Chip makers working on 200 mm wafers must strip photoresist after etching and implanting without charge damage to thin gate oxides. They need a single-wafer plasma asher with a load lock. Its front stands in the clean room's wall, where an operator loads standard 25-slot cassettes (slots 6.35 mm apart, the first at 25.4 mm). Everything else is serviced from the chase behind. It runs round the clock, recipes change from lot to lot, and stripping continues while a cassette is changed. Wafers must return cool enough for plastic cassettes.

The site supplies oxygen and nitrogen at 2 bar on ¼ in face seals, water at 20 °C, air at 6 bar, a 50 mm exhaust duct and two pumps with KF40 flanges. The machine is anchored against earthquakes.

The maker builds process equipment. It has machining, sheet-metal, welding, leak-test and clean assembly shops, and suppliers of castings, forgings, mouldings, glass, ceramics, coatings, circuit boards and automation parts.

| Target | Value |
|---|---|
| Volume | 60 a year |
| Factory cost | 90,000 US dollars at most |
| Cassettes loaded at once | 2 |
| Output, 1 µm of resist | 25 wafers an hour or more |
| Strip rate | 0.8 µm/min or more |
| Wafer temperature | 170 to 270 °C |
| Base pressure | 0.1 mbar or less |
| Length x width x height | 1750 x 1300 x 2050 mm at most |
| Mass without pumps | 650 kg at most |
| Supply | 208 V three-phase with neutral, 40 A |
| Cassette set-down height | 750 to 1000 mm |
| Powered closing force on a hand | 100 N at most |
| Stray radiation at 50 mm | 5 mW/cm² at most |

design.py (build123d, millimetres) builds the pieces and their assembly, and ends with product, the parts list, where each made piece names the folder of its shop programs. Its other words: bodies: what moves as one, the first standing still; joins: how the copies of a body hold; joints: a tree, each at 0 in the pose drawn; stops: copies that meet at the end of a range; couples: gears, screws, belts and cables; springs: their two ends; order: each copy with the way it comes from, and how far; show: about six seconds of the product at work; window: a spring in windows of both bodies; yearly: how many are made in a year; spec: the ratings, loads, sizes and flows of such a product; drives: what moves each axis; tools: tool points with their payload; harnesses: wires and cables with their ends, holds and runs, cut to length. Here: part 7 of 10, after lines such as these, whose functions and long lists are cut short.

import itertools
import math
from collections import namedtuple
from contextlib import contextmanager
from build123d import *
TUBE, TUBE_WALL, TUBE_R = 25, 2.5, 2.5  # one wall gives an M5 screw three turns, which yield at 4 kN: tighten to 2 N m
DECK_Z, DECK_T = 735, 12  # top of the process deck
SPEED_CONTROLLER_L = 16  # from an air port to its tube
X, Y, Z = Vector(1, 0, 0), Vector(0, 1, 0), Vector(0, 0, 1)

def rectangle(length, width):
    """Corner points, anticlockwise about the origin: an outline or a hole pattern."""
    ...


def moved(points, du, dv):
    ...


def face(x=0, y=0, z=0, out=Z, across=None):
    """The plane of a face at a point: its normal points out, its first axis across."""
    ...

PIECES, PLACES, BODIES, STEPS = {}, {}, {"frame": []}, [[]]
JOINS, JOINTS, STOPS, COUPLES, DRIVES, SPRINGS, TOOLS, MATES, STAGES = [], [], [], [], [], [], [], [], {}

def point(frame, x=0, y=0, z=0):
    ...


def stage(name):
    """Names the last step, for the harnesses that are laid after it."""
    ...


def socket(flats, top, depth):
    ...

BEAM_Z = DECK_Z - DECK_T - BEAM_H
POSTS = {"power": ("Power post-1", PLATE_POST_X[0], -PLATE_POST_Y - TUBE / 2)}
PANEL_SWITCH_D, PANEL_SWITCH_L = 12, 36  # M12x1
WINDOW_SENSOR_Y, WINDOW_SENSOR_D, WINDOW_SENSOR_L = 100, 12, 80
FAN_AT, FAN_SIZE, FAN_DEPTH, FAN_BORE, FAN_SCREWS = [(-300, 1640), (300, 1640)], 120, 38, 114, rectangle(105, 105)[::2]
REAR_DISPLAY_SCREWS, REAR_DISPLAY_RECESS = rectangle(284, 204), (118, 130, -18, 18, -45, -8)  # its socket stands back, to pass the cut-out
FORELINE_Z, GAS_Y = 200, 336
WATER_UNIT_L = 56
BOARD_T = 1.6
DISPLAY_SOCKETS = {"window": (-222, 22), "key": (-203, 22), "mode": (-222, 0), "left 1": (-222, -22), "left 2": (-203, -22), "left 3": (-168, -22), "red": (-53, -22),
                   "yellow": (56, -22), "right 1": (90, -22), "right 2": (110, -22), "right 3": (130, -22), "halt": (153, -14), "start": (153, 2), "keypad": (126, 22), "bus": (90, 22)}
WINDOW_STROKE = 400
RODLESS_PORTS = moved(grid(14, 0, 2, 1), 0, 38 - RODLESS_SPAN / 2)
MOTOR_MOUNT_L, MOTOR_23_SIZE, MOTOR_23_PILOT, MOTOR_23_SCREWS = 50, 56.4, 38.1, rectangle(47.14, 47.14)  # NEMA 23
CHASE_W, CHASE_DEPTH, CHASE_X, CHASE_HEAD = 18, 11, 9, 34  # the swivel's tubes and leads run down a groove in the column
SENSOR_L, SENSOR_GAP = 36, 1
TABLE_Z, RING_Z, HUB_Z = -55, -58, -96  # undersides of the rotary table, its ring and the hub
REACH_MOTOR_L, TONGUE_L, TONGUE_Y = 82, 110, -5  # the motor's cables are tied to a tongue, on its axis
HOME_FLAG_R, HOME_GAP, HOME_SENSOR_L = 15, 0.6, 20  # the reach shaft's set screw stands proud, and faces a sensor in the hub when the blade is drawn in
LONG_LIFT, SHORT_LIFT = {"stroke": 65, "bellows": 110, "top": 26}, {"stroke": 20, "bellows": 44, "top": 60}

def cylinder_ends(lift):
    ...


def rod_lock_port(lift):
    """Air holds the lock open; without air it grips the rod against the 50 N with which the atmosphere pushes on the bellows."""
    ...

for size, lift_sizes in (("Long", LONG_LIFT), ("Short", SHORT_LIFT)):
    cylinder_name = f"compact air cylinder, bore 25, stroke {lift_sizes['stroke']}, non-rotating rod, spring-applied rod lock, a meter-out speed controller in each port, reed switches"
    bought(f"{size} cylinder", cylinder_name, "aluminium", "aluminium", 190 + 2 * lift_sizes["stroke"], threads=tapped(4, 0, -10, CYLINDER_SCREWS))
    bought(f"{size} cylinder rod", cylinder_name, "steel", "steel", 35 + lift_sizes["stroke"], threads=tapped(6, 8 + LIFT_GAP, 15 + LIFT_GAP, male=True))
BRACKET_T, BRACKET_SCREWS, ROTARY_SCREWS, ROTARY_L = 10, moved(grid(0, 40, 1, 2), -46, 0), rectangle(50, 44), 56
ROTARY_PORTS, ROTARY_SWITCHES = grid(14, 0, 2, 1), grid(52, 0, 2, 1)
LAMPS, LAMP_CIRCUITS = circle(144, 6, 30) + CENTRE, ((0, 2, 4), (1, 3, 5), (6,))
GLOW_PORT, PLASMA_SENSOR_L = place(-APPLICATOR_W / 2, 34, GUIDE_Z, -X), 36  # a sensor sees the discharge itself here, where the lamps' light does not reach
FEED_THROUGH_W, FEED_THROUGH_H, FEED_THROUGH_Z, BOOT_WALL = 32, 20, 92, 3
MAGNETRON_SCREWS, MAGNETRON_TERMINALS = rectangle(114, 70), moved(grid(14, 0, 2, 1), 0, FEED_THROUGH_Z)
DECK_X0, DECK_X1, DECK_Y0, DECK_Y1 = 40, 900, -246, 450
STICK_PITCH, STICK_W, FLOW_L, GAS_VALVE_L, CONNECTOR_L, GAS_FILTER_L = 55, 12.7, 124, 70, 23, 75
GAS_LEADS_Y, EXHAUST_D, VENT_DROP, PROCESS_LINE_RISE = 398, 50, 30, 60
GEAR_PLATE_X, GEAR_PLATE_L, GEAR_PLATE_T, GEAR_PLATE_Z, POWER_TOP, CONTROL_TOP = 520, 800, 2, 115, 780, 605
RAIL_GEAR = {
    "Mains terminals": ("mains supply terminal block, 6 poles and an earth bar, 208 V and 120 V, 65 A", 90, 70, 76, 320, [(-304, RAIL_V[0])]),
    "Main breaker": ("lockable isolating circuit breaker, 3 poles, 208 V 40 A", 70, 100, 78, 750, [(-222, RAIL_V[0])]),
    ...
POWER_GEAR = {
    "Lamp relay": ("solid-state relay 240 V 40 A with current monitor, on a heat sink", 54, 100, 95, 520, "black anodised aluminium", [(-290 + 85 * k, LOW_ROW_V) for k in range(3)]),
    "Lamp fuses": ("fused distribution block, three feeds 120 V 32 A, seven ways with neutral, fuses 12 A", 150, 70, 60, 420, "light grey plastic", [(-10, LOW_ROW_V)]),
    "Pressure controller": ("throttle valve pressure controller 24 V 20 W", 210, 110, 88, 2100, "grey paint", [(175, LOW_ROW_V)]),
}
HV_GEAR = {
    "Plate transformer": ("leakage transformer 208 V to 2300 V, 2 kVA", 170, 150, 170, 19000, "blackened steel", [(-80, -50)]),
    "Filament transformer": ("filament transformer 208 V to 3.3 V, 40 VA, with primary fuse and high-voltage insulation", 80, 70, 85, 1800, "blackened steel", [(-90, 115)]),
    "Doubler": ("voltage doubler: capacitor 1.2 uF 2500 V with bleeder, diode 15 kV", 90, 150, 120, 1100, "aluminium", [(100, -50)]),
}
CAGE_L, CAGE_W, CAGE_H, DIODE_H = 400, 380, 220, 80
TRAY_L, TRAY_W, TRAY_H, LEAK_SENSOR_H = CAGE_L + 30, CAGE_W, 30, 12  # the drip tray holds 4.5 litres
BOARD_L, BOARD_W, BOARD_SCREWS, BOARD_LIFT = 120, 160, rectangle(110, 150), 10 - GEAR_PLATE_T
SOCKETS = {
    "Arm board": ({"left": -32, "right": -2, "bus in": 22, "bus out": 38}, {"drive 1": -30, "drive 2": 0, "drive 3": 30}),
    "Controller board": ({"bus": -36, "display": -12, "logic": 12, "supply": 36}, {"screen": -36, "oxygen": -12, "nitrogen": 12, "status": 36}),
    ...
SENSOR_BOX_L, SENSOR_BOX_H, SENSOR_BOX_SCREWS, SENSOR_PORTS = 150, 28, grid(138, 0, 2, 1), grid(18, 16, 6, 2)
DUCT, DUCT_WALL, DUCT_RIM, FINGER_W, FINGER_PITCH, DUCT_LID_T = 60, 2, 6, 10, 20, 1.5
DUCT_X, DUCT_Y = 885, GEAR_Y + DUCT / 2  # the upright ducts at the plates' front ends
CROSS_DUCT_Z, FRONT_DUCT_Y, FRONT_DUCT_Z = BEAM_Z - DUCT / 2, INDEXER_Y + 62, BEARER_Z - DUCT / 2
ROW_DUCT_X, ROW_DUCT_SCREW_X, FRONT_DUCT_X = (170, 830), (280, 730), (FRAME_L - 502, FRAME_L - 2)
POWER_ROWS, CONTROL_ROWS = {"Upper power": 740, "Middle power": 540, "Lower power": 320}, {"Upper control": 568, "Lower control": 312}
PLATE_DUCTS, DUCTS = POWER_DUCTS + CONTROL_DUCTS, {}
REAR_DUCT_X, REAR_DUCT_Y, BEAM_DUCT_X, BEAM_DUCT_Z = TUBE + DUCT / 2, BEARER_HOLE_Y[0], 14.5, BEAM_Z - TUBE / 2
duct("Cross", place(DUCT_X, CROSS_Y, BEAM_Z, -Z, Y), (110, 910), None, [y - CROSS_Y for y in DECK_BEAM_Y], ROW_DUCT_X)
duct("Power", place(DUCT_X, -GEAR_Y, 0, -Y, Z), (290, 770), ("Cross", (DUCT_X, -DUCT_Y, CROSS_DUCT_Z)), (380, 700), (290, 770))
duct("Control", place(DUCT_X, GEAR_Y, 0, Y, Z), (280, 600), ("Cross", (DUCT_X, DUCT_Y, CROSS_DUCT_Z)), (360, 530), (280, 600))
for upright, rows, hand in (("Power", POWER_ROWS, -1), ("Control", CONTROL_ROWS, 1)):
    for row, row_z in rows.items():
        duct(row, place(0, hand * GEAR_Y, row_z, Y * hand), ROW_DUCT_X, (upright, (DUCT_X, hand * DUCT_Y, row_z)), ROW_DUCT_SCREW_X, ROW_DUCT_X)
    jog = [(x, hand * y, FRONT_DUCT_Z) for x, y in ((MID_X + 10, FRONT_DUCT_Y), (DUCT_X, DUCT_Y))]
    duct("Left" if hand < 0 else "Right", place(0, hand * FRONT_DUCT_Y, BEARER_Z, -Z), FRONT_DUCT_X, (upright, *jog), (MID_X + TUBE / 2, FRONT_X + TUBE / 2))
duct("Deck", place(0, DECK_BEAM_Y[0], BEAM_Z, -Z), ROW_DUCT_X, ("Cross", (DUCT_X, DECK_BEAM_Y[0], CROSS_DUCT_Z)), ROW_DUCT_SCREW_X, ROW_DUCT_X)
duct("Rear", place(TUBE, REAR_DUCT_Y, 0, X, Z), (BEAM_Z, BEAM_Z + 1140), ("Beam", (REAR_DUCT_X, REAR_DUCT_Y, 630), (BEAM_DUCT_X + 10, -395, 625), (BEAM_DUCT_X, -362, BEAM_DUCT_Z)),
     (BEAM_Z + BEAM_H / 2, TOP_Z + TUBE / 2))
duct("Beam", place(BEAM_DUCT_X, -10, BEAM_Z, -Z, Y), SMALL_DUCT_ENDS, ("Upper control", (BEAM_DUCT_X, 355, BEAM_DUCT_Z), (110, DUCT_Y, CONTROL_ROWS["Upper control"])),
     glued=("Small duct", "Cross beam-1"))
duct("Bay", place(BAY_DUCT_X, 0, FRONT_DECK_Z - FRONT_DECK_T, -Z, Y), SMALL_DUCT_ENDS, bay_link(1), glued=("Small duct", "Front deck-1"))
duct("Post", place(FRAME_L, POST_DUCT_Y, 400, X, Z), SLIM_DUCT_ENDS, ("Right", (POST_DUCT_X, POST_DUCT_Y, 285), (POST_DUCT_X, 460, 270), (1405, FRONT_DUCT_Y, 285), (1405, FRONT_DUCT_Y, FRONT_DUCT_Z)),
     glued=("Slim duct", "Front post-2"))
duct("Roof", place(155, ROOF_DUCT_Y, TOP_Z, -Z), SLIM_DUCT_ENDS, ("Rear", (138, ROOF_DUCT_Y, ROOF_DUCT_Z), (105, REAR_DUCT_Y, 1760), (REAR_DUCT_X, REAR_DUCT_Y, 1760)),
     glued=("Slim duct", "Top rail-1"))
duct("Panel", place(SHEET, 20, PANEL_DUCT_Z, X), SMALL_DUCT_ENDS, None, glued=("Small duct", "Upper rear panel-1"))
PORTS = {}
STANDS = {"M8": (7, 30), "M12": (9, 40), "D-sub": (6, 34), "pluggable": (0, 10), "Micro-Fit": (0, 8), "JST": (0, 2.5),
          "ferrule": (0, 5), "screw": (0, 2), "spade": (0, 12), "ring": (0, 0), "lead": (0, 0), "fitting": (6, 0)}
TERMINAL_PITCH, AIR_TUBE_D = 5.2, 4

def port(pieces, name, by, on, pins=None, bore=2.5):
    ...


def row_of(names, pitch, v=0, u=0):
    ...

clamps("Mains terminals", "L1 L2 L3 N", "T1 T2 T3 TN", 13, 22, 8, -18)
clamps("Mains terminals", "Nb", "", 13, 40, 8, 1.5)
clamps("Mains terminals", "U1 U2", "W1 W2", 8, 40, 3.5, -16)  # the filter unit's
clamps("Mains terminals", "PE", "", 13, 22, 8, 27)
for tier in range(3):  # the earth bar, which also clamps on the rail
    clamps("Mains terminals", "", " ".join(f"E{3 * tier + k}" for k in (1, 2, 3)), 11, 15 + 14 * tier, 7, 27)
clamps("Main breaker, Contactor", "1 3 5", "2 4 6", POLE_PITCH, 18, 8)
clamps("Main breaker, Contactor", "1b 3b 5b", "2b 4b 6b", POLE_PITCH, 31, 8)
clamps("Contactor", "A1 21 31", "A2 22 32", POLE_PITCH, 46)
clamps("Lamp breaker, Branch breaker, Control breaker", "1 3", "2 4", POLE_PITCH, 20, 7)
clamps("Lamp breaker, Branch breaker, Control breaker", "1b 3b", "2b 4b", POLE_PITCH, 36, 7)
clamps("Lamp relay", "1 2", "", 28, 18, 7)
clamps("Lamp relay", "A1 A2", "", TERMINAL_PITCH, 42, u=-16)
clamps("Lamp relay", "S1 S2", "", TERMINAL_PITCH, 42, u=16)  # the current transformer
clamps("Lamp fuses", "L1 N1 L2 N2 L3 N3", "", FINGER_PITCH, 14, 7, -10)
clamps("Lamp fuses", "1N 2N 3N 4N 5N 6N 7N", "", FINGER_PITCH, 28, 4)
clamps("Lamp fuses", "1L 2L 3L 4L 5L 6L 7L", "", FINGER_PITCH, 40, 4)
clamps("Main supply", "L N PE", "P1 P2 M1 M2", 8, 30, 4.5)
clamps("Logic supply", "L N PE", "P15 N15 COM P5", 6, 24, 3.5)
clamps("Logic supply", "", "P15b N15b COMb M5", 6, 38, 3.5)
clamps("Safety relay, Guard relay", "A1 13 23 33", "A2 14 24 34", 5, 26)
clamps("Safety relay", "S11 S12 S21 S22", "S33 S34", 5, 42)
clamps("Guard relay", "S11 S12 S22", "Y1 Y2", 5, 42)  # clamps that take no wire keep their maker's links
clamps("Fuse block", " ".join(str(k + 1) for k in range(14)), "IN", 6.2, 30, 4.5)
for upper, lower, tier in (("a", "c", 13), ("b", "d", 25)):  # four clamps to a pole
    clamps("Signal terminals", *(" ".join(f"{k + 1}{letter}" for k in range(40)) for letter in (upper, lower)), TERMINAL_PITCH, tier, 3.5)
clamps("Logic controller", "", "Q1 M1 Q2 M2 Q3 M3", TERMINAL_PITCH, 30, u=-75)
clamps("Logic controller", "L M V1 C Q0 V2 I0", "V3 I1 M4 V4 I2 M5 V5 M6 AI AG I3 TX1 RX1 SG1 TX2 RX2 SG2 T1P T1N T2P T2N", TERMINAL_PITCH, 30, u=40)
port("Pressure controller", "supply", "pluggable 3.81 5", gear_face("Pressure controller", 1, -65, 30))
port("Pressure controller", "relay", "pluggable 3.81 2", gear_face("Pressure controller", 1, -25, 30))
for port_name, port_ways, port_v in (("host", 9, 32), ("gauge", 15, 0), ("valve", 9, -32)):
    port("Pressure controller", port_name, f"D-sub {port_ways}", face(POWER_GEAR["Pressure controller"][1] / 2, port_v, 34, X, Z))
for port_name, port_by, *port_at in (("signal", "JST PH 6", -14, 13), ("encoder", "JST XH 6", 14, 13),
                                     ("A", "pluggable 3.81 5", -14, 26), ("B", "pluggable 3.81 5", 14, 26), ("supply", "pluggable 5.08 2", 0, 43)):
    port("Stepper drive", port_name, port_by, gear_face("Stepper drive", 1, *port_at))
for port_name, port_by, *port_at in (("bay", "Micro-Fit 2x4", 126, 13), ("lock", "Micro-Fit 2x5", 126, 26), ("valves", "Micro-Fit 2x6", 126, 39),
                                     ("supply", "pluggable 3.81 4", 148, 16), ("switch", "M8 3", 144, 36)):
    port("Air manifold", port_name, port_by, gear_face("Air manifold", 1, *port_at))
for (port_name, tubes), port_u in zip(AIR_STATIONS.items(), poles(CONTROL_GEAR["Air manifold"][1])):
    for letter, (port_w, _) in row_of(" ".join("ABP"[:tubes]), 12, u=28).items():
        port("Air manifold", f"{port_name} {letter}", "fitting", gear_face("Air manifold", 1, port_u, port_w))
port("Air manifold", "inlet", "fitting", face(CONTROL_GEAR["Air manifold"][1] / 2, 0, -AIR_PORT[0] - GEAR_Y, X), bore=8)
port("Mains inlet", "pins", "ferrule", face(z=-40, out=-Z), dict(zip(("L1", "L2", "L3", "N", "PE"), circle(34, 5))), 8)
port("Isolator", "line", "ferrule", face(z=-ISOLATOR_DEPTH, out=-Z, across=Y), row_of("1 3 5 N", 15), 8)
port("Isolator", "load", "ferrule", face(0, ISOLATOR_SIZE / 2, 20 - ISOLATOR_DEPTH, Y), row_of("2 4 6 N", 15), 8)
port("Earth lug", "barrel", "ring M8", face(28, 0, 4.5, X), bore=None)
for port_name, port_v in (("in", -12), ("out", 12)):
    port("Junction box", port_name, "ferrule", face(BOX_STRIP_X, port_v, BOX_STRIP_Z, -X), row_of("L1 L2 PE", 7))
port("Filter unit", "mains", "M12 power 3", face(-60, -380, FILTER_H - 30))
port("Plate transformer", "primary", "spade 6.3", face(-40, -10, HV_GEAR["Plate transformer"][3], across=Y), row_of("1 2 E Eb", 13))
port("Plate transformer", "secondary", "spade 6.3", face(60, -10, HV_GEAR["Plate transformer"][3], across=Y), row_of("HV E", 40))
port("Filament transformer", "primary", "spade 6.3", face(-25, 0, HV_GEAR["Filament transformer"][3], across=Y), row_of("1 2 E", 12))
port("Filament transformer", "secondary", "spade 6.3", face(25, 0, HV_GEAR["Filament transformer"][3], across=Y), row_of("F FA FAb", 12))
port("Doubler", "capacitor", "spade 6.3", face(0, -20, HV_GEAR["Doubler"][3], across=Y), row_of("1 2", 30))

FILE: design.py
port("Doubler", "diode", "spade 6.3", face(0, HV_GEAR["Doubler"][2] / 2 - 12, DIODE_H), row_of("K Kb", 14))
port("Magnetron", "cathode", "spade 6.3", face(-54, 0, FEED_THROUGH_Z, -X), dict(zip(("F", "FA"), moved(MAGNETRON_TERMINALS, 0, -FEED_THROUGH_Z))), None)  # inside the boot
port("Magnetron", "anode", "spade 6.3", face(-36, 28, FEED_THROUGH_Z, -X, Z))
port("Magnetron", "cut-out", "spade 2.8", face(0, -47, 37, -Y), row_of("1 2", 8))
port("Magnetron", "fan", "lead", face(68, -29, 14, -Y), bore=None)
port("Lamp holder", "pins", "screw", face(z=-20, out=-Z), row_of("L N", 10))
port("Lamp cut-out", "tabs", "spade 6.3", face(z=14), row_of("1 2", 9), None)
# Switches, buttons and lamps
port("Panel switch", "plug", "M8 3", face(z=-PANEL_SWITCH_L, out=-Z))
port("Cover switch", "tabs", "spade 6.3", face(z=-28, out=-Z, across=Y), row_of("11 12", 16))
port("Red button", "tabs", "spade 2.8", face(z=-30, out=-Z), dict(zip(("13", "14", "X1", "X2"), rectangle(7, 7))))
port("Mode button, Halt button, Start button, Key switch", "tabs", "spade 2.8", face(z=-30, out=-Z), row_of("13 14", 7))
port("Stop button", "clamps", "ferrule", face(z=-40, out=-Z), dict(zip(("11", "12", "21", "22"), rectangle(9, 9))))
for piece_names, pin_names in (("On button", "13 14"), ("Off button", "11 12"), ("Red lamp, Yellow lamp", "X1 X2")):
    port(piece_names, "clamps", "ferrule", face(z=-40, out=-Z), row_of(pin_names, 9))
port("Keypad", "tail", "lead", face(out=-Z), bore=None)
port("Rear display", "plug", "M12 4", face(REAR_DISPLAY_RECESS[0], 0, -25, X))
# Sensors, fans and valves
port("Fan", "lead", "lead", face(20, FAN_SIZE / 2, 20, Y), bore=None)
port("Leak sensor", "lead", "lead", face(z=LEAK_SENSOR_H), bore=None)
port("Flow switch", "plug", "M8 3", face(0, 34, 20, Y))
port("Water valve", "plug", "M12 4", face(0, 50, 20, Y))
port("Manometer", "plug", "D-sub 9", face(0, -33, 82, -Y, Z))
port("Lock gauge", "plug", "M12 5", face(z=75))
port("Thermocouple", "lead", "lead", face(z=40), bore=None)
port("Endpoint detector", "plug", "M8 4", Plane(Rot(0, 0, 30) * face(17, 0, 24, X).location))  # clear of its screws
port("Plasma sensor", "plug", "M8 4", face(z=PLASMA_SENSOR_L))

port("Oxygen controller, Nitrogen controller", "plug", "D-sub 9", face(-38, 0, GAS_LEADS_Y - GAS_Y + STICK_W, -X, Z))
port("Wafer sensor", "plug", "M8 3", face(z=SENSOR_L))
for piece_names, length in (("Proximity sensor", SENSOR_L), ("Home sensor", HOME_SENSOR_L), ("Window sensor", WINDOW_SENSOR_L)):
    port(piece_names, "lead", "lead", face(z=length), bore=None)
port("Cassette sensor", "lead", "lead", face(z=-8, out=-Z), bore=None)
port("Sensor box", "trunk", "lead", face(SENSOR_BOX_L / 2 - 12, 11, 12, X), bore=None)
for k, port_at in enumerate(SENSOR_PORTS, 1):
    port("Sensor box", str(k), "M8 4", face(*port_at, SENSOR_BOX_H), bore=None)
# Motors
port("Index motor", "motor", "M12 5", face(-MOTOR_23_SIZE / 2, 0, -40, -X))
port("Table case", "motor", "M8 4", face(-66, 9, TABLE_Z - 50, -Z))
port("Table case", "home", "M8 3", face(-66, -9, TABLE_Z - 50, -Z))
port("Reach motor", "motor", "M8 4", face(12, 0, -REACH_MOTOR_L, -Z))
port("Reach motor", "encoder", "M8 6", face(-12, 0, -REACH_MOTOR_L, -Z))
port("Throttle body", "motor", "D-sub 9", face(-104, 0, -21, -Z))
# Air and water, and the actuators' reed switches
for piece_names, lift_sizes in (("Long cylinder", LONG_LIFT), ("Short cylinder", SHORT_LIFT)):
    port(piece_names, "P", "fitting", face(0, -30, rod_lock_port(lift_sizes), -Y), bore=None)
    for port_name, end_name, port_z in zip("AB", ("away", "home"), cylinder_ends(lift_sizes)):
        port(piece_names, port_name, "fitting", face(-8, -20 - SPEED_CONTROLLER_L, port_z, -Y), bore=None)
        port(piece_names, end_name, "lead", face(8, -24, port_z, -Y), bore=None)
port("Rotary case", "air", "fitting", face(z=ROTARY_L + 18 + SPEED_CONTROLLER_L), dict(zip("AB", ROTARY_PORTS)), None)
port("Rodless barrel", "air", "fitting", face(0, RODLESS_PORTS[0][1], -SPEED_CONTROLLER_L, -Z), row_of("A B", 14), None)
for end_name, port_at, k in zip(("home", "away"), ROTARY_SWITCHES, (1, -1)):
    port("Rotary case", end_name, "lead", face(*port_at, ROTARY_L + 5), bore=None)
    port("Rodless barrel", end_name, "lead", face(22, k * WINDOW_STROKE / 2, 9, X), bore=None)
port("Swivel case", "air", "fitting", face(CHASE_X - 1, out=-Z, across=Y), row_of("A B", 10), None)  # push-in cartridges in its foot, over the column's chase
port("Swivel case", "switches", "lead", face(CHASE_X - 1, out=-Z), bore=None)
port("Angle valve", "air", "fitting", face(0, -29, 70, -Y))
port("Angle valve", "soft start", "fitting", face(0, -18, 108, -Y))
port("Gas valve", "air", "fitting", face(-18, 0, GAS_LEADS_Y - GAS_Y + STICK_W, -X))
port("Stick valve", "air", "fitting", face(18, 0, GAS_LEADS_Y - GAS_Y + STICK_W, X))
port("Water valve, Flow switch", "hose", "fitting", face(z=WATER_UNIT_L), bore=None)
port("Port fitting", "hose", "fitting", face(z=22), bore=None)
port("Bulkhead union", "hose", "fitting", face(z=-22, out=-Z), bore=None)


# ================================================================ how a harness is drawn up
# A way leads from an end into the ducts, or onto another way of its harness. Its steps are: a number, that far on out of the plug; to(...), a corner
# with these coordinates changed; a point; a Tie; a Loop; and last the name of the duct that it enters. Where ways part, the harness has a breakout.
Tie = namedtuple("Tie", "on at along lead by", defaults=(20, "tie"))  # lead: how far the bundle runs straight on either side
Loop = namedtuple("Loop", "length cover corners")  # the free length across a joint
Cable = namedtuple("Cable", "kind d colours", defaults=(None,))
Member = namedtuple("Member", "start end d bend springy")  # bend: its least radius
to = dict
HARNESSES, BUNDLES = [], []
SHORT_STRETCH, SHORT_RUN, FREE_BEND_R, THIN_R, THIN_BEND, STIFF_D = 100, 8, 40, 3.5, 10, 6
WIRE_D = {"AWG28": 0.9, "AWG24": 1.4, "AWG22": 1.6, "0.75": 2.4, "1.5": 3, "2.5": 3.7, "4": 4.2, "10": 6.1, "16": 7.3}
# Each harness in turn takes the next lane in the ducts' section
CENTRE_LANE, LANES = (0, 0, 0), itertools.cycle([(5 * a, 3.5 * b, -5 * (a + b)) for a in range(-3, 4) for b in range(-3, 4) if 1 < max(abs(a), abs(b), abs(a + b)) < 4])
DIN_47100 = "white brown green yellow grey pink blue red black violet grey-pink red-blue white-green brown-green"
# The units on the two plates, by their marks in the circuit diagram
MARKS = {"X1": "Mains terminals-1", "Q1": "Main breaker-1", "Q2": "Lamp breaker-1", "Q3": "Lamp breaker-2", "Q4": "Branch breaker-1", "Q5": "Branch breaker-2",
         "Q6": "Control breaker-1", "Q7": "Control breaker-2", "K1": "Contactor-1", "K2": "Contactor-2", "K3": "Contactor-3", "K4": "Safety relay-1",
         "K5": "Guard relay-1", "K6": "Guard relay-2", "G1": "Main supply-1", "G2": "Logic supply-1", "F1": "Fuse block-1", "F2": "Lamp fuses-1",
         "X3": "Signal terminals-1", "PLC": "Logic controller-1", "PC": "Pressure controller-1", "Air": "Air manifold-1",
         **{f"V{k}": f"Lamp relay-{k}" for k in (1, 2, 3)}, **{f"D{k}": f"Stepper drive-{k}" for k in (1, 2, 3)}}
# Each board's connectors, from J1 on
CONNECTORS = {
    "Arm": ["bus in", "bus out", "left", "right", "drive 1", "drive 2", "drive 3"],
    "Controller": ["supply", "bus", "display", "screen", "logic", "status", "programming", "oxygen", "nitrogen"],
    "Lock": ["bus in", "switches", "bay", "lock", "valves"],
    "Interlock": ["supply", "guards", "enable", "coils", *(f"fan {k + 1}" for k in range(4)), *(f"cover {k + 1}" for k in range(7)), "cage", "air", "water", "cut-out", "failure", "vacuum"],
    "Failure": ["status", "contact", "detector", "plasma", "lamps 1", "lamps 2", "lamps 3"],
    "Display": ["bus", "keypad", "text display", "programming", "window", "left 1", "left 2", "left 3", "key", "mode", "red", "right 1", "right 2", "right 3", "halt", "start", "yellow"],
}


def rounded(spot):
    return tuple(round(v, 2) + 0 for v in spot)


def seat_of(copy_name):
    piece, _, number = copy_name.rpartition("-")
    return PLACES[piece][int(number) - 1]


def on_copy(copy_name, x=0, y=0, z=0):
    return rounded(point(seat_of(copy_name), x, y, z))


def span(corners):
    return sum(itertools.starmap(math.dist, itertools.pairwise(corners)))


def along(corners, pitch):
    """Points along a line of corners, at most pitch apart."""
    spots = [tuple(corners[0])]
    for a, b in itertools.pairwise(corners):
        count = math.ceil(math.dist(a, b) / pitch)
        spots += [tuple(p + (q - p) * (k + 1) / count for p, q in zip(a, b)) for k in range(count)]
    return spots


def lies_between(a, spot, b, detour=1e-4):
    return math.dist(a, spot) + math.dist(spot, b) - math.dist(a, b) < detour


def corners_of(spots, least=0):
    """Without those that lie in line, or hard on the one before."""
    kept = [spots[0]]
    for spot, following in itertools.pairwise(spots[1:]):
        kept += [spot] * (not lies_between(kept[-1], spot, following, 1e-4 + least / 40) and math.dist(kept[-1], spot) > least)
    return [*kept, spots[-1]]


def bends(corners):
    """Each corner's half angle, and how far a round bend may reach along its legs."""
    for a, b, c in zip(*(map(Vector, corners[k:]) for k in range(3))):
        yield max(1e-3, math.radians((b - a).get_angle(c - b)) / 2), min((b - a).length, (c - b).length) / 2


def least_radius(corners):
    return min(reach / math.tan(half) for half, reach in bends(corners))


def free_length(corners):
    """Along the corners, less what the round bends save."""
    return math.ceil(span(corners) - sum(2 * min(FREE_BEND_R * math.tan(half), reach) * (1 - half / math.tan(half)) for half, reach in bends(corners)))


def bundle_r(members):
    return math.hypot(*(one.d for one in members)) * (0.6 if members[1:] else 0.5)


def within(name, spot):
    """The nearest point that lies well inside a duct's section."""
    rim = min(DUCTS[name]["size"]) / 12
    return Vector(*(v if abs(a) > 0.5 else min(max(v, low + rim), high - rim) for v, a, (low, high) in zip(spot, DUCTS[name]["axis"], DUCTS[name]["box"])))


def duct_at(spot):
    return next((name for name, one in DUCTS.items() if all(low < v < high for v, (low, high) in zip(spot, one["box"]))), None)


def stretches(corners):
    """A run, cut where it passes from one duct to the next or out of the ducts: each part's duct and corners."""
    spots = along(corners, 10)
    steps = [(duct_at([(p + q) / 2 for p, q in zip(a, b)]), a, b) for a, b in itertools.pairwise(spots)]
    names = [name for name, _, _ in steps]
    while True:
        parts = [(name, [k for k, _ in run]) for name, run in itertools.groupby(enumerate(names), lambda pair: pair[1])]
        sizes = [span(spots[ks[0]:ks[-1] + 2]) for _, ks in parts]
        least = sizes.index(min(sizes))
        if len(parts) == 1 or sizes[least] > SHORT_STRETCH:
            break
        neighbour = max((k for k in (least - 1, least + 1) if 0 <= k < len(parts)), key=sizes.__getitem__)
        for k in parts[least][1]:
            names[k] = parts[neighbour][0]
    inside = [sum(math.dist(*steps[k][1:]) for k in ks if steps[k][0] == name) for name, ks in parts]
    return [(name if held > 0.55 * size else None, corners_of(corners_of(spots[ks[0]:ks[-1] + 2]), 5)) for (name, ks), held, size in zip(parts, inside, sizes)]


class Harness:
    """stage: when it is laid; lane: its place in the ducts' section; links: where it passes from duct to duct in another way than the rest;
    cover: outside the ducts; rest: a later stage, at which it is tied, and wired to the plates."""

    def __init__(self, name, stage, lane=None, links=None, cover="ties", rest=None):
        self.name, self.stage, self.lane, self.links, self.cover, self.rest = name, stage, Vector(lane or next(LANES)), links or {}, cover, rest
        self.ends, self.ways, self.entries, self.ties, self.loops, self.wires, self.cables, self.members = {}, {}, {}, {}, {}, [], [], []

    def __enter__(self):
        return self

    def __exit__(self, error, *_):
        """Wires that share no way with the rest are a harness of their own."""
        if error:
            return
        self.sweep_entries()
        near, left = {}, list(self.ends)
        for path in self.find_paths():
            for p, q in (*itertools.pairwise(path), *itertools.pairwise(path[::-1])):
                near.setdefault(p, set()).add(q)
        while left:
            self.holds, self.runs, first = {}, [], left[0]
            labels = self.branch(near, first, self.ways[first][0], None) | {first}
            HARNESSES.append({"name": self.name if left == list(self.ends) else f"{self.name}, {first}", "after": STAGES[self.stage],
                              "ends": {label: end for label, end in self.ends.items() if label in labels}, "holds": self.holds, "runs": self.runs,
                              "wires": [one for one in self.wires if one[1].rpartition(".")[0] in labels], "cables": [one for one in self.cables if one["from"] in labels]})
            left = [label for label in left if label not in labels]

    def later(self):
        return {"after": STAGES[self.rest]} if self.rest else {}

    # ------------------------------------------------------------ ways
    def on_lane(self, name, spot):
        one = DUCTS[name]
        base = one["middle"] + self.lane * (max(0, min(one["size"]) - 20) / (DUCT - 20))
        return base + one["axis"] * (spot - base).dot(one["axis"])

    def through_ducts(self, name, spot, at_plug):
        """From a point beside a duct or before its mouth, along the lane and on from duct to duct."""
        first, before_mouth = self.on_lane(name, spot), (within(name, spot) - spot).length < 1
        if not before_mouth:
            self.entries[rounded(spot), rounded(first)] = name, at_plug
        way = [first] if before_mouth else [spot, first]
        while link := self.links.get(name, DUCTS[name]["link"]):
            following, *corners = link
            corners = [Vector(corner) + self.lane * (1 if k in (0, len(corners) - 1) else 0.4) for k, corner in enumerate(corners)]
            way += [self.on_lane(name, corners[0]), *corners[1:-1], self.on_lane(following, corners[-1])]
            name = following
        return [*way, self.on_lane(name, DUCTS[name]["middle"])]

    def sweep_entries(self):
        """Each bundle bends into its duct toward where its wires go; a thin one takes the nearest slot."""
        paths = [[*path, *path[::-1]] for path in self.find_paths()]
        for (spot, first), (name, at_plug) in self.entries.items():
            users = [(one, path[path.index(first, path.index(spot)):]) for one, path in zip(self.members, paths) if spot in path and first in path]
            axis, start, r = DUCTS[name]["axis"], Vector(first), bundle_r([one for one, _ in users])
            stretches_on = [(Vector(corners_of(path)[1]) - start).dot(axis) for _, path in users]
            side = 1 if sum(on > 0 for on in stretches_on) > len(users) / 2 else -1
            bend, room = max(one.bend for one, _ in users), max(side * on for on in stretches_on) / 2
            inward, ahead = within(name, Vector(spot)) - Vector(spot), axis * side
            if not at_plug:
                new = [start + ahead * min(bend + 5, room)]
            elif bend > THIN_BEND or r > THIN_R:  # straight on, as deep as gives the roundest bends
                joint_at, inward = start + ahead * min(2.2 * bend, room), inward.normalized()
                knees = [Vector(spot) + inward * depth for depth in range(14, round((start - Vector(spot)).dot(inward)) + 10, 2)]
                new = [max(knees, key=lambda knee: round(least_radius([Vector(spot) - inward * (knee - Vector(spot)).length / 2, knee, joint_at, joint_at + ahead * room]), 3)), joint_at]
            else:
                to_slot = FINGER_PITCH / 2 - ((start - DUCTS[name]["floor"].position).dot(axis) - DUCTS[name]["ends"][0] + FINGER_PITCH / 2) % FINGER_PITCH
                slot = axis * to_slot * (abs(to_slot) < inward.length / 2.5)
                new = [Vector(spot) + inward + slot, start + slot + ahead * min(bend + 8, room)]
            for way in self.ways.values():
                if (spot, first) in itertools.pairwise(way):
                    way[way.index(spot) + 1:way.index(spot) + 2] = map(rounded, new)

    def lead(self, label, end, start, out, way):
        spots = [start]
        for move in way:
            if isinstance(move, str):
                spots[-1:] = self.through_ducts(move, spots[-1], len(spots) == 1)
            elif isinstance(move, Tie):
                self.ties[rounded(move.at)] = move
                spots += [Vector(move.at) + move.along * k * move.lead for k in (-1, 0, 1)]
            elif isinstance(move, Loop):
                self.loops[rounded(move.corners[0])] = move
                spots += map(Vector, move.corners)
            elif isinstance(move, dict):
                spots.append(Vector(*(move.get(axis, v) for axis, v in zip("xyz", spots[-1]))))
            else:
                spots.append(Vector(move) if isinstance(move, tuple) else spots[-1] + out * move)
        self.ends[label], self.ways[label] = end, [rounded(spot) for spot in spots]
        return label

    # ------------------------------------------------------------ ends
    def end(self, label, copy_name, port_name, *way, **more):
        """A plug, terminal or lead at a port of a bought unit."""
        by, on, pins, bore = PORTS[copy_name.rpartition("-")[0]][port_name]
        on, (socket, plug) = Plane(seat_of(copy_name) * on.location), STANDS[by.split()[0]]
        mouth = on.offset(socket if bore else 0)
        end = {"on": copy_name, "by": by, "at": rounded(mouth.origin), "out": rounded(on.z_dir), "row": rounded(on.x_dir), **more}
        if pins:
            end["pins"] = {pin: rounded(mouth.from_local_coords(at)) for pin, at in pins.items()}
        if "drawn" in more:
            end["at"] = rounded(mouth.offset(plug).origin)
        return self.lead(label, end, mouth.offset(plug).origin, on.z_dir, way)

    def inline(self, label, by, mate, at, out, *way, **more):
        """One half of a plug pair, where a sub-assembly parts from the frame."""
        end = {"by": by, "mates": mate, "at": at, "out": rounded(out), "row": rounded(Y if out.Z else out.cross(Z)), **more}
        return self.lead(label, end, Vector(at) + out * STANDS[by.split()[0]][1], out, way)

    def board_end(self, board, name, *way, **more):
        copy_name, label = f"{board} board-1", f"{board} {name}"
        if board == "Display":
            start, out = Vector(on_copy(copy_name, *DISPLAY_SOCKETS[name], BOARD_T + 9)), -X
        else:
            upper, lower = SOCKETS[f"{board} board"]
            up = 1 if name in upper else -1
            start, out = Vector(on_copy(copy_name, {**upper, **lower}[name], up * BOARD_W / 2, BOARD_T + 2.5)), Z * up
            way = [self.row_duct(start, out)]
        return self.lead(label, {"board": copy_name, "ref": f"J{CONNECTORS[board].index(name) + 1}", "keyed": "a numbered sleeve on its lead", **more}, start, out, way)

    @staticmethod
    def row_duct(spot, out):
        rows = POWER_ROWS if spot.Y < 0 else CONTROL_ROWS
        return min((name for name, z in rows.items() if (z - spot.Z) * out.Z > 0), key=lambda name: abs(rows[name] - spot.Z))

    def clamp_end(self, mark, pins):
        """The ferrules that leave a unit's face together, by the nearest slot of the duct."""
        copy_name = MARKS[mark]
        found = {pin: (Plane(seat_of(copy_name) * one.on.location), one.pins[pin]) for pin in pins for one in PORTS[copy_name.rpartition("-")[0]].values() if pin in (one.pins or ())}
        spots, out = {pin: rounded(on.from_local_coords(at)) for pin, (on, at) in found.items()}, found[pins[0]][0].z_dir
        middle, half = on_copy(copy_name)[0], {**RAIL_GEAR, **POWER_GEAR}[copy_name.rpartition("-")[0]][1] / 2
        slot = min((x for x in range(*ROW_DUCT_X, FINGER_PITCH) if abs(x - middle) < half), key=lambda x: abs(x - sum(spot[0] for spot in spots.values()) / len(spots)))
        label = f"{mark} {'top' if out.Z > 0 else 'bottom'} {slot}"
        spots = self.ends.get(label, {}).get("pins", {}) | spots
        at = sum(map(Vector, spots.values()), Vector()) / len(spots)
        end = {"on": copy_name, "by": "ferrule", "at": rounded(at), "out": rounded(out), "pins": spots, **self.later()}
        self.entries = {entry: how for entry, how in self.entries.items() if entry[0] != self.ways.get(label, [None])[0]}
        return self.lead(label, end, at + out * STANDS["ferrule"][1], out, [self.row_duct(at, out)])

    def find_end(self, label, pins=()):
        """Ends on the two plates find their own ways: "K1" is a unit's clamps, "D1 supply" or "Arm left" a socket."""
        mark, _, name = label.partition(" ")
        if label in self.ends:
            return label
        if not name:
            return self.clamp_end(mark, pins)
        if mark in CONNECTORS:
            return self.board_end(mark, name)
        on = Plane(seat_of(MARKS[mark]) * PORTS[MARKS[mark].rpartition("-")[0]][name].on.location)
        return self.end(label, MARKS[mark], name, self.row_duct(on.origin, on.z_dir), **{"keyed": "coding keys"} if name in ("A", "B") else {})

    # ------------------------------------------------------------ wires, cables and hoses
    def wire(self, net, start, end, size, amps=0):
        (a, pin_a), (b, pin_b) = ((self.find_end(label, [pin]), pin) for label, _, pin in (one.rpartition(".") for one in (start, end)))
        self.wires.append([net, f"{a}.{pin_a}", f"{b}.{pin_b}", size, amps])
        self.members.append(Member(a, b, d := WIRE_D[size.split()[0]], 2.5 * d, False))

    def loom(self, nets, start, end, size, amps=0):
        """Wires side by side. start and end: "label: pins", or a label alone for pins 1, 2, 3 ..."""
        (a, pins_a), (b, pins_b) = (self.pins_of(one, nets) for one in (start, end))
        for net, pin_a, pin_b in zip(nets.split(), pins_a, pins_b, strict=True):
            self.wire(net, f"{a}.{pin_a}", f"{b}.{pin_b}", size, amps)

    def cable(self, kind, nets, start, end, amps=0.02):
        """amps: one figure for all cores, or those of the first cores."""
        (a, pins_a), (b, pins_b) = (self.pins_of(one, nets) for one in (start, end))
        a, b, loads = self.find_end(a, pins_a), self.find_end(b, pins_b), itertools.chain(amps, itertools.repeat(0.02)) if isinstance(amps, tuple) else itertools.repeat(amps)
        cores = [list(core) for core in zip(nets.split(), pins_a, pins_b, (kind.colours or DIN_47100).split(), loads)]
        self.cables.append({"kind": kind.kind, "d": kind.d, "from": a, "to": b, "cores": cores})
        self.members.append(Member(a, b, kind.d, kind.d * (5.5 if "screened" in kind.kind else 3.5), kind.d > STIFF_D or "robot" in kind.kind))

    def hose(self, kind, start, end):
        a, b = self.find_end(start), self.find_end(end)
        self.cables.append({"kind": kind.kind, "d": kind.d, "from": a, "to": b})
        self.members.append(Member(a, b, kind.d, 6 * kind.d, True))

    def tube_pair(self, station, copy_name, *way):
        """From an actuator's two fittings to its station of the manifold; the tubes meet at the way's first corner."""
        for pin in "AB":
            label = self.end(f"{station} {pin}", copy_name, "air", *way)
            self.ends[label]["at"] = self.ways[label][0] = self.ends[label].pop("pins")[pin]
            self.hose(AIR_TUBE, label, f"Air {label}")

    @staticmethod
    def pins_of(address, nets):
        label, _, pins = address.partition(": ")
        return label, pins.split() or [str(k + 1) for k in range(len(nets.split()))]

    # ------------------------------------------------------------ from the ways to the runs
    def hold(self, spot, neighbours):
        """A tie, or a breakout that lies along the straightest way through it."""
        tie, arms = self.ties.get(spot), [(Vector(other) - Vector(spot)).normalized() for other in sorted(neighbours)]
        through = tie.along if tie else max((a - b for a, b in itertools.combinations(arms, 2)), key=lambda way: round(way.length, 3))
        label = f"{'tie' if tie else 'breakout'} {len(self.holds) + 1}"
        held = {"tie": {"tie": tie.on}, "grip": {"by": tie.on}, "tape": {"by": "tape", "on": tie.on}}[tie.by] | self.later() if tie else {}
        self.holds[label] = {"at": rounded(spot), "along": rounded(through.normalized()), **held}
        return label

    def add_run(self, start, corners, end, beyond):
        """Wires and cables are dressed along their corners; hoses outside the ducts, and loops, lie as their length lets them."""
        members = [one for one in self.members if (one.start in beyond) != (one.end in beyond)]
        loop = next((self.loops[spot] for spot in corners if spot in self.loops), None)
        parts = [(None, corners_of(corners))] if loop else stretches(corners)
        covers = [loop.cover if loop else self.cover if members[1:] and not name else None for name, _ in parts]
        for k in range(1, len(parts)):
            if not covers[k - 1] and not covers[k]:
                shorter = min(k - 1, k, key=lambda n: span(parts[n][1]))
                covers[shorter] = next(kind for kind in ("spiral", "sleeve", "tape") if kind not in covers[max(0, shorter - 1):shorter + 2])
        stations = [start, *(self.hold(a[-1], (a[-2], b[1])) for (_, a), (_, b) in itertools.pairwise(parts)), end]
        for (name, spots), cover, (a, b) in zip(parts, covers, itertools.pairwise(stations)):
            guide = name and span(spots) > SHORT_STRETCH and DUCTS[name]["copy"]  # between near breakouts a bundle keeps its place without
            length = loop.length if loop else free_length(spots) if not guide and any(one.springy for one in members) else 0
            words = {"in": guide, "dressed": not length, "cover": cover}
            self.runs.append({"via": [a, length, *map(rounded, spots[1:-1]), b], **{word: value for word, value in words.items() if value}})
            BUNDLES.append((spots, bundle_r(members) + max(one.bend for one in members) / 6 + (3 if length else 1)))

    def find_paths(self):
        """The corners that each wire, cable and hose passes."""
        spots, near = {spot for way in self.ways.values() for spot in way}, {}
        for a, b in {leg for way in self.ways.values() for leg in itertools.pairwise(way)}:
            for p, q in itertools.pairwise(sorted((spot for spot in spots if lies_between(a, spot, b)), key=lambda spot: math.dist(a, spot))):
                near.setdefault(p, set()).add(q)
                near.setdefault(q, set()).add(p)
        from_root, front = {min(spots): [min(spots)]}, [min(spots)]
        for spot in front:
            for following in sorted(near[spot] - set(from_root)):
                from_root[following] = [*from_root[spot], following]
                front.append(following)
        halves = [(from_root[self.ways[one.start][0]], from_root[self.ways[one.end][0]]) for one in self.members]
        return [a[(shared := len(set(a) & set(b))) - 1:][::-1] + b[shared:] for a, b in halves]

    def branch(self, near, label, spot, before):
        """The runs from a station outward; gives the ends that they reach."""
        ends, beyond = {way[0]: name for name, way in self.ways.items()}, set()
        for following in sorted(near[spot] - {before}):
            corners = [spot, following]
            while len(near[corners[-1]]) == 2 and corners[-1] not in self.ties:
                corners += near[corners[-1]] - {corners[-2]}
            last = corners[-1]
            if last in ends:
                self.add_run(label, corners, ends[last], found := {ends[last]})
            elif span(corners) < SHORT_RUN and last not in self.ties:
                found = self.branch(near, label, last, corners[-2])
            else:
                station = self.hold(last, near[last])
                self.add_run(label, corners, station, found := self.branch(near, station, last, corners[-2]))
            beyond |= found
        return beyond


# ================================================================ harnesses
# Single wires in the colours of NFPA 79; board plugs take AWG24 at most, behind fuses of 2 A
LINE, NEUTRAL, EARTH, PLUS, MINUS = "{} mm2 black 600 V", "{} mm2 white 600 V", "{} mm2 green-yellow 600 V", "{} mm2 blue", "{} mm2 blue-white"
CONTROL_WIRE, BOARD_WIRE, BOARD_COMMON, HOT_WIRE, HV_WIRE = PLUS.format(0.75), "AWG24 blue", "AWG24 blue-white", "AWG24 PTFE blue", "1.5 mm2 silicone 10 kV red"
PAIR, SENSOR_LEAD, SENSOR_COLOURS = Cable("2x0.22 cable", 4.1, "brown blue"), Cable("3x0.14 cable", 3.5, "brown blue black"), "brown white blue black grey"
REED_LEAD, FLEX_LEAD = Cable("2x0.14 cable", 3.5, "brown blue"), Cable("3x0.08 robot cable", 3, "brown blue black")
BUS_CABLE, SERIAL_CABLE, DETECTOR_CABLE = Cable("4x0.22 screened twisted pair cable", 5.2), Cable("3x0.14 screened cable", 4), Cable("4x0.14 screened cable", 4.4, SENSOR_COLOURS)
SIX_CORES, MAINS_CORD = Cable("6x0.22 screened cable", 5.9), Cable("3x0.75 mains cable", 5.7, "black red green-yellow")
AIR_TUBE, AIR_HOSE, WATER_HOSE = Cable("PU hose 4x2.5 white", AIR_TUBE_D), Cable("PU hose 8x5.5 white", 8), Cable("PU hose 8x5.5 blue", 8)

BUS, COILS, PHASES = "+24V_IN GND BUS_A BUS_B", "A+ A- B+ B-", {"L1": 34, "L2": 30, "L3": 22}  # amps
LAMP_AMPS = 8.3
# The signal terminals' poles: 1 to 8 stop and start loops, 9 to 14 the bay's guards, 15 guarded 24 V, 16 to 27 bridged for 0 V, 28 to 30 leak sensors
COMMONS = (f"X3.{pole}{clamp}" for pole in range(16, 28) for clamp in "ab")
GUARD_CHAIN = CONNECTORS["Interlock"][CONNECTORS["Interlock"].index("cover 1"):]
# Mains wires pass between the power plate's ducts at their rear ends, apart from the signals
REAR_LINK_X, REAR_WAY_X, GAP_X = 148, 98, (TUBE + DECK_X0) / 2  # beside the plate's edge; between cross beam and process deck
MAINS_LINKS = {"Middle power": None, **{name: ("Middle power", *((REAR_LINK_X, -DUCT_Y, POWER_ROWS[row]) for row in (name, "Middle power"))) for name in ("Upper power", "Lower power")}}
MIDDLE_MOUTH = [(REAR_WAY_X, -DUCT_Y, POWER_ROWS["Middle power"]), "Middle power"]
INTO_DECK, INTO_POWER = [to(z=CROSS_DUCT_Z), "Deck"], [to(y=-DUCT_Y), to(z=POWER_TOP), "Power"]


def on_post(name, side, r, *heights):
    """Ties that hold a bundle of radius r on one face of a post, in the order of its way."""
    copy_name, x, y = POSTS[name]
    return [Tie(copy_name, tuple(Vector(x, y, z) + side * (TUBE / 2 + r)), Z if heights[-1] >= heights[0] else -Z) for z in heights]


def up_post(name, side, r, start, *heights):
    """The same, from where the bundle meets the post."""
    return [on_post(name, side, r, start)[0].at, *on_post(name, side, r, *heights)]


def down_the_gap(y):
    """From over the process deck, aslant into the duct under the cross beam."""
    return [to(x=GAP_X, y=y, z=DECK_Z + 45), to(z=BEAM_Z + 25), to(y=y + 25, z=BEAM_DUCT_Z), (BEAM_DUCT_X, y + 65, BEAM_DUCT_Z), "Beam"]


def chain_nets(socket):
    k = GUARD_CHAIN.index(socket)
    return f"CHAIN{k + 1} " + (f"CHAIN{k}" if k else "+24V")


def inputs(*names):
    return " ".join(f"{name}_24" for name in names)


def backward(way):
    return [move._replace(along=-move.along) if isinstance(move, Tie) else move for move in way[::-1]]


def wire_power_plate():
    with Harness("Power plate mains", "power plate", CENTRE_LANE, MAINS_LINKS) as h:
        for (phase, amps), upper, lower in zip(PHASES.items(), "135", "246"):
            h.wire(phase, f"X1.T{phase[1]}", f"Q1.{lower}", LINE.format(16), amps)
            h.wire(f"1{phase}", f"Q1.{upper}", f"K1.{upper}", LINE.format(16), amps)
            h.wire(f"2{phase}", f"K1.{lower}", f"K3.{lower}", LINE.format(16), amps)
        for k, (tap, neutral, lamps) in enumerate(zip("135", ("X1.Nb", "Q2.3b", "Q3.3b"), LAMP_CIRCUITS), 1):
            breaker, amps, size = f"Q{k + 1}", round(LAMP_AMPS * len(lamps)), 10 if lamps[1:] else 4
            h.wire(f"3L{k}", f"K3.{tap}", f"{breaker}.1", LINE.format(10), amps)
            h.wire("N", neutral, f"{breaker}.3", NEUTRAL.format(10), amps)
            h.wire(f"4L{k}", f"{breaker}.2", f"V{k}.1", LINE.format(size), amps)
            h.wire(f"LAMPS{k}", f"V{k}.2", f"F2.L{k}", LINE.format(size), amps)
            h.wire(f"N{k}", f"{breaker}.4", f"F2.N{k}", NEUTRAL.format(size), amps)
        h.loom("3L3 3L1", "K3: 5b 1b", "Q5: 1 3", LINE.format(10), 10)
        h.loom("5L3 5L1", "Q5: 2 4", "K2: 2 4", LINE.format(4), 10)
        h.loom("1L2 1L3", "Q1: 3b 5b", "Q6: 1 3", LINE.format(10), 4.6)
        h.loom("1L2 1L3", "Q6: 1b 3b", "Q7: 1 3", LINE.format(10), 0.6)
        h.loom("6L2 6L3", "Q6: 2 4", "G1: L N", LINE.format(1.5), 3)
        h.loom("6L2 6L3", "Q6: 2b 4b", "G2: L N", LINE.format(1.5), 1)
        h.loom("7L2 7L3", "Q7: 2 4", "X1: U1 U2", LINE.format(1.5), 0.6)
        for clamp, supply in (("E4", "G1"), ("E5", "G2")):
            h.wire("PE", f"X1.{clamp}", f"{supply}.PE", EARTH.format(2.5))
    with Harness("Power plate 24 V", "power plate") as h:
        h.wire("+24V", "G1.P1", "F1.IN", PLUS.format(4), 14)
        h.loom("GND GND", "G1: M1 M2", "X3: 16c 17c", MINUS.format(2.5), 7)
        h.wire("GND>PE", next(COMMONS), "X1.E6", EARTH.format(2.5))
        # Each fuse, its load and the amps; behind the safety relay's and the guard relays' contacts the same line goes on
        for fuse, load, amps in ((1, "PLC.L", 0.8), (2, "PC supply.1", 0.9), (5, "X3.28a", 0.3), (6, "K4.A1", 0.2), (7, "K4.13", 0.4), (8, "K4.23", 0.2), (9, "K4.33", 0.4),
                                 (10, "K6.13", 3), (11, "K6.23", 0.5), (12, "K5.13", 3), (13, "K5.23", 3), (14, "K5.33", 0.2)):
            h.wire(f"F{fuse}", f"F1.{fuse}", load, CONTROL_WIRE, amps)
        for load, amps in (("PLC.M", 0.8), ("PC supply.2", 0.9), ("K1.A2", 0.4), ("K2.A2", 0.4), ("K4.A2", 0.2), ("K5.A2", 0.2), ("K6.A2", 0.2)):
            h.wire("GND", load, next(COMMONS), MINUS.format(0.75), amps)
        for net, start, end in (("MAIN_COIL", "K4.14", "K1.A1"), ("RUN", "K4.24", "K6.A1"), ("LOCK_SUPPLY", "K6.24", "X3.15a"), ("LOCK_SUPPLY", "X3.15b", "K5.A1"),
                                ("INTERLOCK_COIL", "K6.34", "K3.A1"), ("HV_COIL", "PLC.Q0", "K2.A1")):
            h.wire(net, start, end, CONTROL_WIRE, 0.4)
        for net, start, end in (("STOP1", "K4.S11", "X3.1a"), ("STOP3", "X3.3a", "K4.S12"), ("STOP4", "K4.S21", "X3.4a"), ("STOP6", "X3.6a", "K4.S22"),
                                ("START0", "K4.S33", "K1.22"), ("START1", "K1.21", "X3.7a"), ("START2", "X3.8a", "K4.S34"),
                                ("BAY4", "X3.13a", "K5.S12"), ("WINDOW2", "X3.14a", "K5.S22"),
                                ("MIRROR0", "K6.Y1", "K2.22"), ("MIRROR1", "K2.21", "K3.21"), ("MIRROR2", "K3.22", "K6.Y2"), ("HV_ASK", "PLC.V2", "K2.31"), ("HV_OFF", "K2.32", "PLC.I0")):
            h.wire(net, start, end, CONTROL_WIRE, 0.03)
        for k in (1, 2, 3):
            h.loom(f"FIRE{k} GND", f"PLC: Q{k} M{k}", f"V{k}: A1 A2", CONTROL_WIRE, 0.02)
        h.loom("+15V -15V GND", "G2: P15b N15b COMb", "PC supply: 3 4 5", CONTROL_WIRE, 0.1)
        h.end("PC host", MARKS["PC"], "host", to(x=DUCT_X - 15), to(z=285), "Power", keyed="pins; the valve's plug has sockets")
        h.cable(SERIAL_CABLE, "HOST_TX HOST_RX GND", "PLC: TX2 RX2 SG2", "PC host: 2 3 5")


def wire_control_plate():
    with Harness("Control plate", "control plate", (0, -17, 0)) as h:
        h.cable(BUS_CABLE, BUS, "Controller bus", "Arm bus in", (0.3, 0.3))
        h.cable(BUS_CABLE, BUS, "Arm bus out", "Lock bus in", (0.15, 0.15))
        h.loom("+24V_IN GND +15V -15V LAMPS_ON PLASMA_ON LAMPS_OK1 LAMPS_OK2 LAMPS_OK3 PLASMA_OK ENDPOINT", "Controller status", "Failure status", BOARD_WIRE, 0.05)
        h.loom(" ".join(f"CONTACT_{side}>{net}" for side, net in zip("AB", chain_nets("failure").split())), "Failure contact", "Interlock failure", BOARD_WIRE, 0.05)
        h.cable(PAIR, chain_nets("air"), "Interlock air", "Air switch: 4 1", 0.05)
        for k, axes in enumerate((("LEFT", "RIGHT"), ("FRONT_TURN", "FRONT_REACH"), ("LOCK_TURN", "LOCK_REACH")), 1):
            h.cable(SIX_CORES, " ".join(["+5V", *(f"{axis}_{line}_OUT" for axis in axes for line in ("STEP", "DIR")), "ENABLE_OUT"]), f"Arm drive {k}", f"D{k} signal")
        both_ways = {"bay": "LEFT RIGHT OUTER", "lock": "EXCHANGE COOLING CHAMBER INNER"}
        solenoids = {name: [f"{axis}_TO_{end}" for axis in axes.split() for end in ("HOME", "AWAY")] for name, axes in both_ways.items()}
        solenoids["valves"] = "WINDOW_OPEN WINDOW_SHUT ROUGHING SOFT_START ISOLATION VENT GAS OXYGEN NITROGEN".split()
        for name, coils in solenoids.items():
            h.loom(" ".join([*(f"{coil}_OUT" for coil in coils), f"{name.upper()}_SUPPLY", "GND"]), f"Lock {name}", f"Air {name}", BOARD_WIRE, 0.1)
    with Harness("Plate link", "modules") as h:
        for socket, fuse, amps in (("Interlock supply", 3, 1.5), ("Controller supply", 4, 1.3)):
            h.wire("+24V_IN", f"F1.{fuse}", f"{socket}.1", BOARD_WIRE, amps)
            h.wire("GND", next(COMMONS), f"{socket}.2", BOARD_COMMON, amps)
        h.loom("+15V -15V GND", "G2: P15 N15 COM", "Controller supply: 3 4 5", BOARD_WIRE, 0.5)
        for k, contact in enumerate(("K5.14", "K5.24", "K6.14"), 1):
            h.wire(f"DRIVE{k}", contact, f"D{k} supply.1", PLUS.format(1.5), 3)
            h.wire("GND", next(COMMONS), f"D{k} supply.2", MINUS.format(1.5), 3)
        for pin, (name, contact) in enumerate((("BAY", "K5.34"), ("LOCK", "X3.15c"), ("VALVES", "K4.34")), 1):
            h.wire(f"{name}_SUPPLY", contact, f"Air supply.{pin}", CONTROL_WIRE, 0.4)
        h.wire("GND", next(COMMONS), "Air supply.4", MINUS.format(0.75), 0.8)
        h.loom("GUARDS_A GUARDS_B", "K6: S11 S12", "Interlock guards", BOARD_WIRE, 0.03)
        h.loom("POWER_A POWER_B", "PLC: V1 C", "Interlock enable", BOARD_WIRE, 0.5)
        h.wire("COIL", "K6.33", "Interlock coils.1", BOARD_WIRE, 0.4)
        h.wire("GND", "K3.A2", "Interlock coils.2", BOARD_COMMON, 0.4)
        h.cable(PAIR, chain_nets("vacuum"), "Interlock vacuum", "PC relay", 0.05)
        h.cable(SERIAL_CABLE, "LOGIC_TX LOGIC_RX GND", "Controller logic", "PLC: RX1 TX1 SG1")
        for k in (1, 2, 3):
            h.cable(Cable("2x0.14 screened cable", 4), f"COIL{k} GND", f"Failure lamps {k}", f"V{k}: S1 S2")
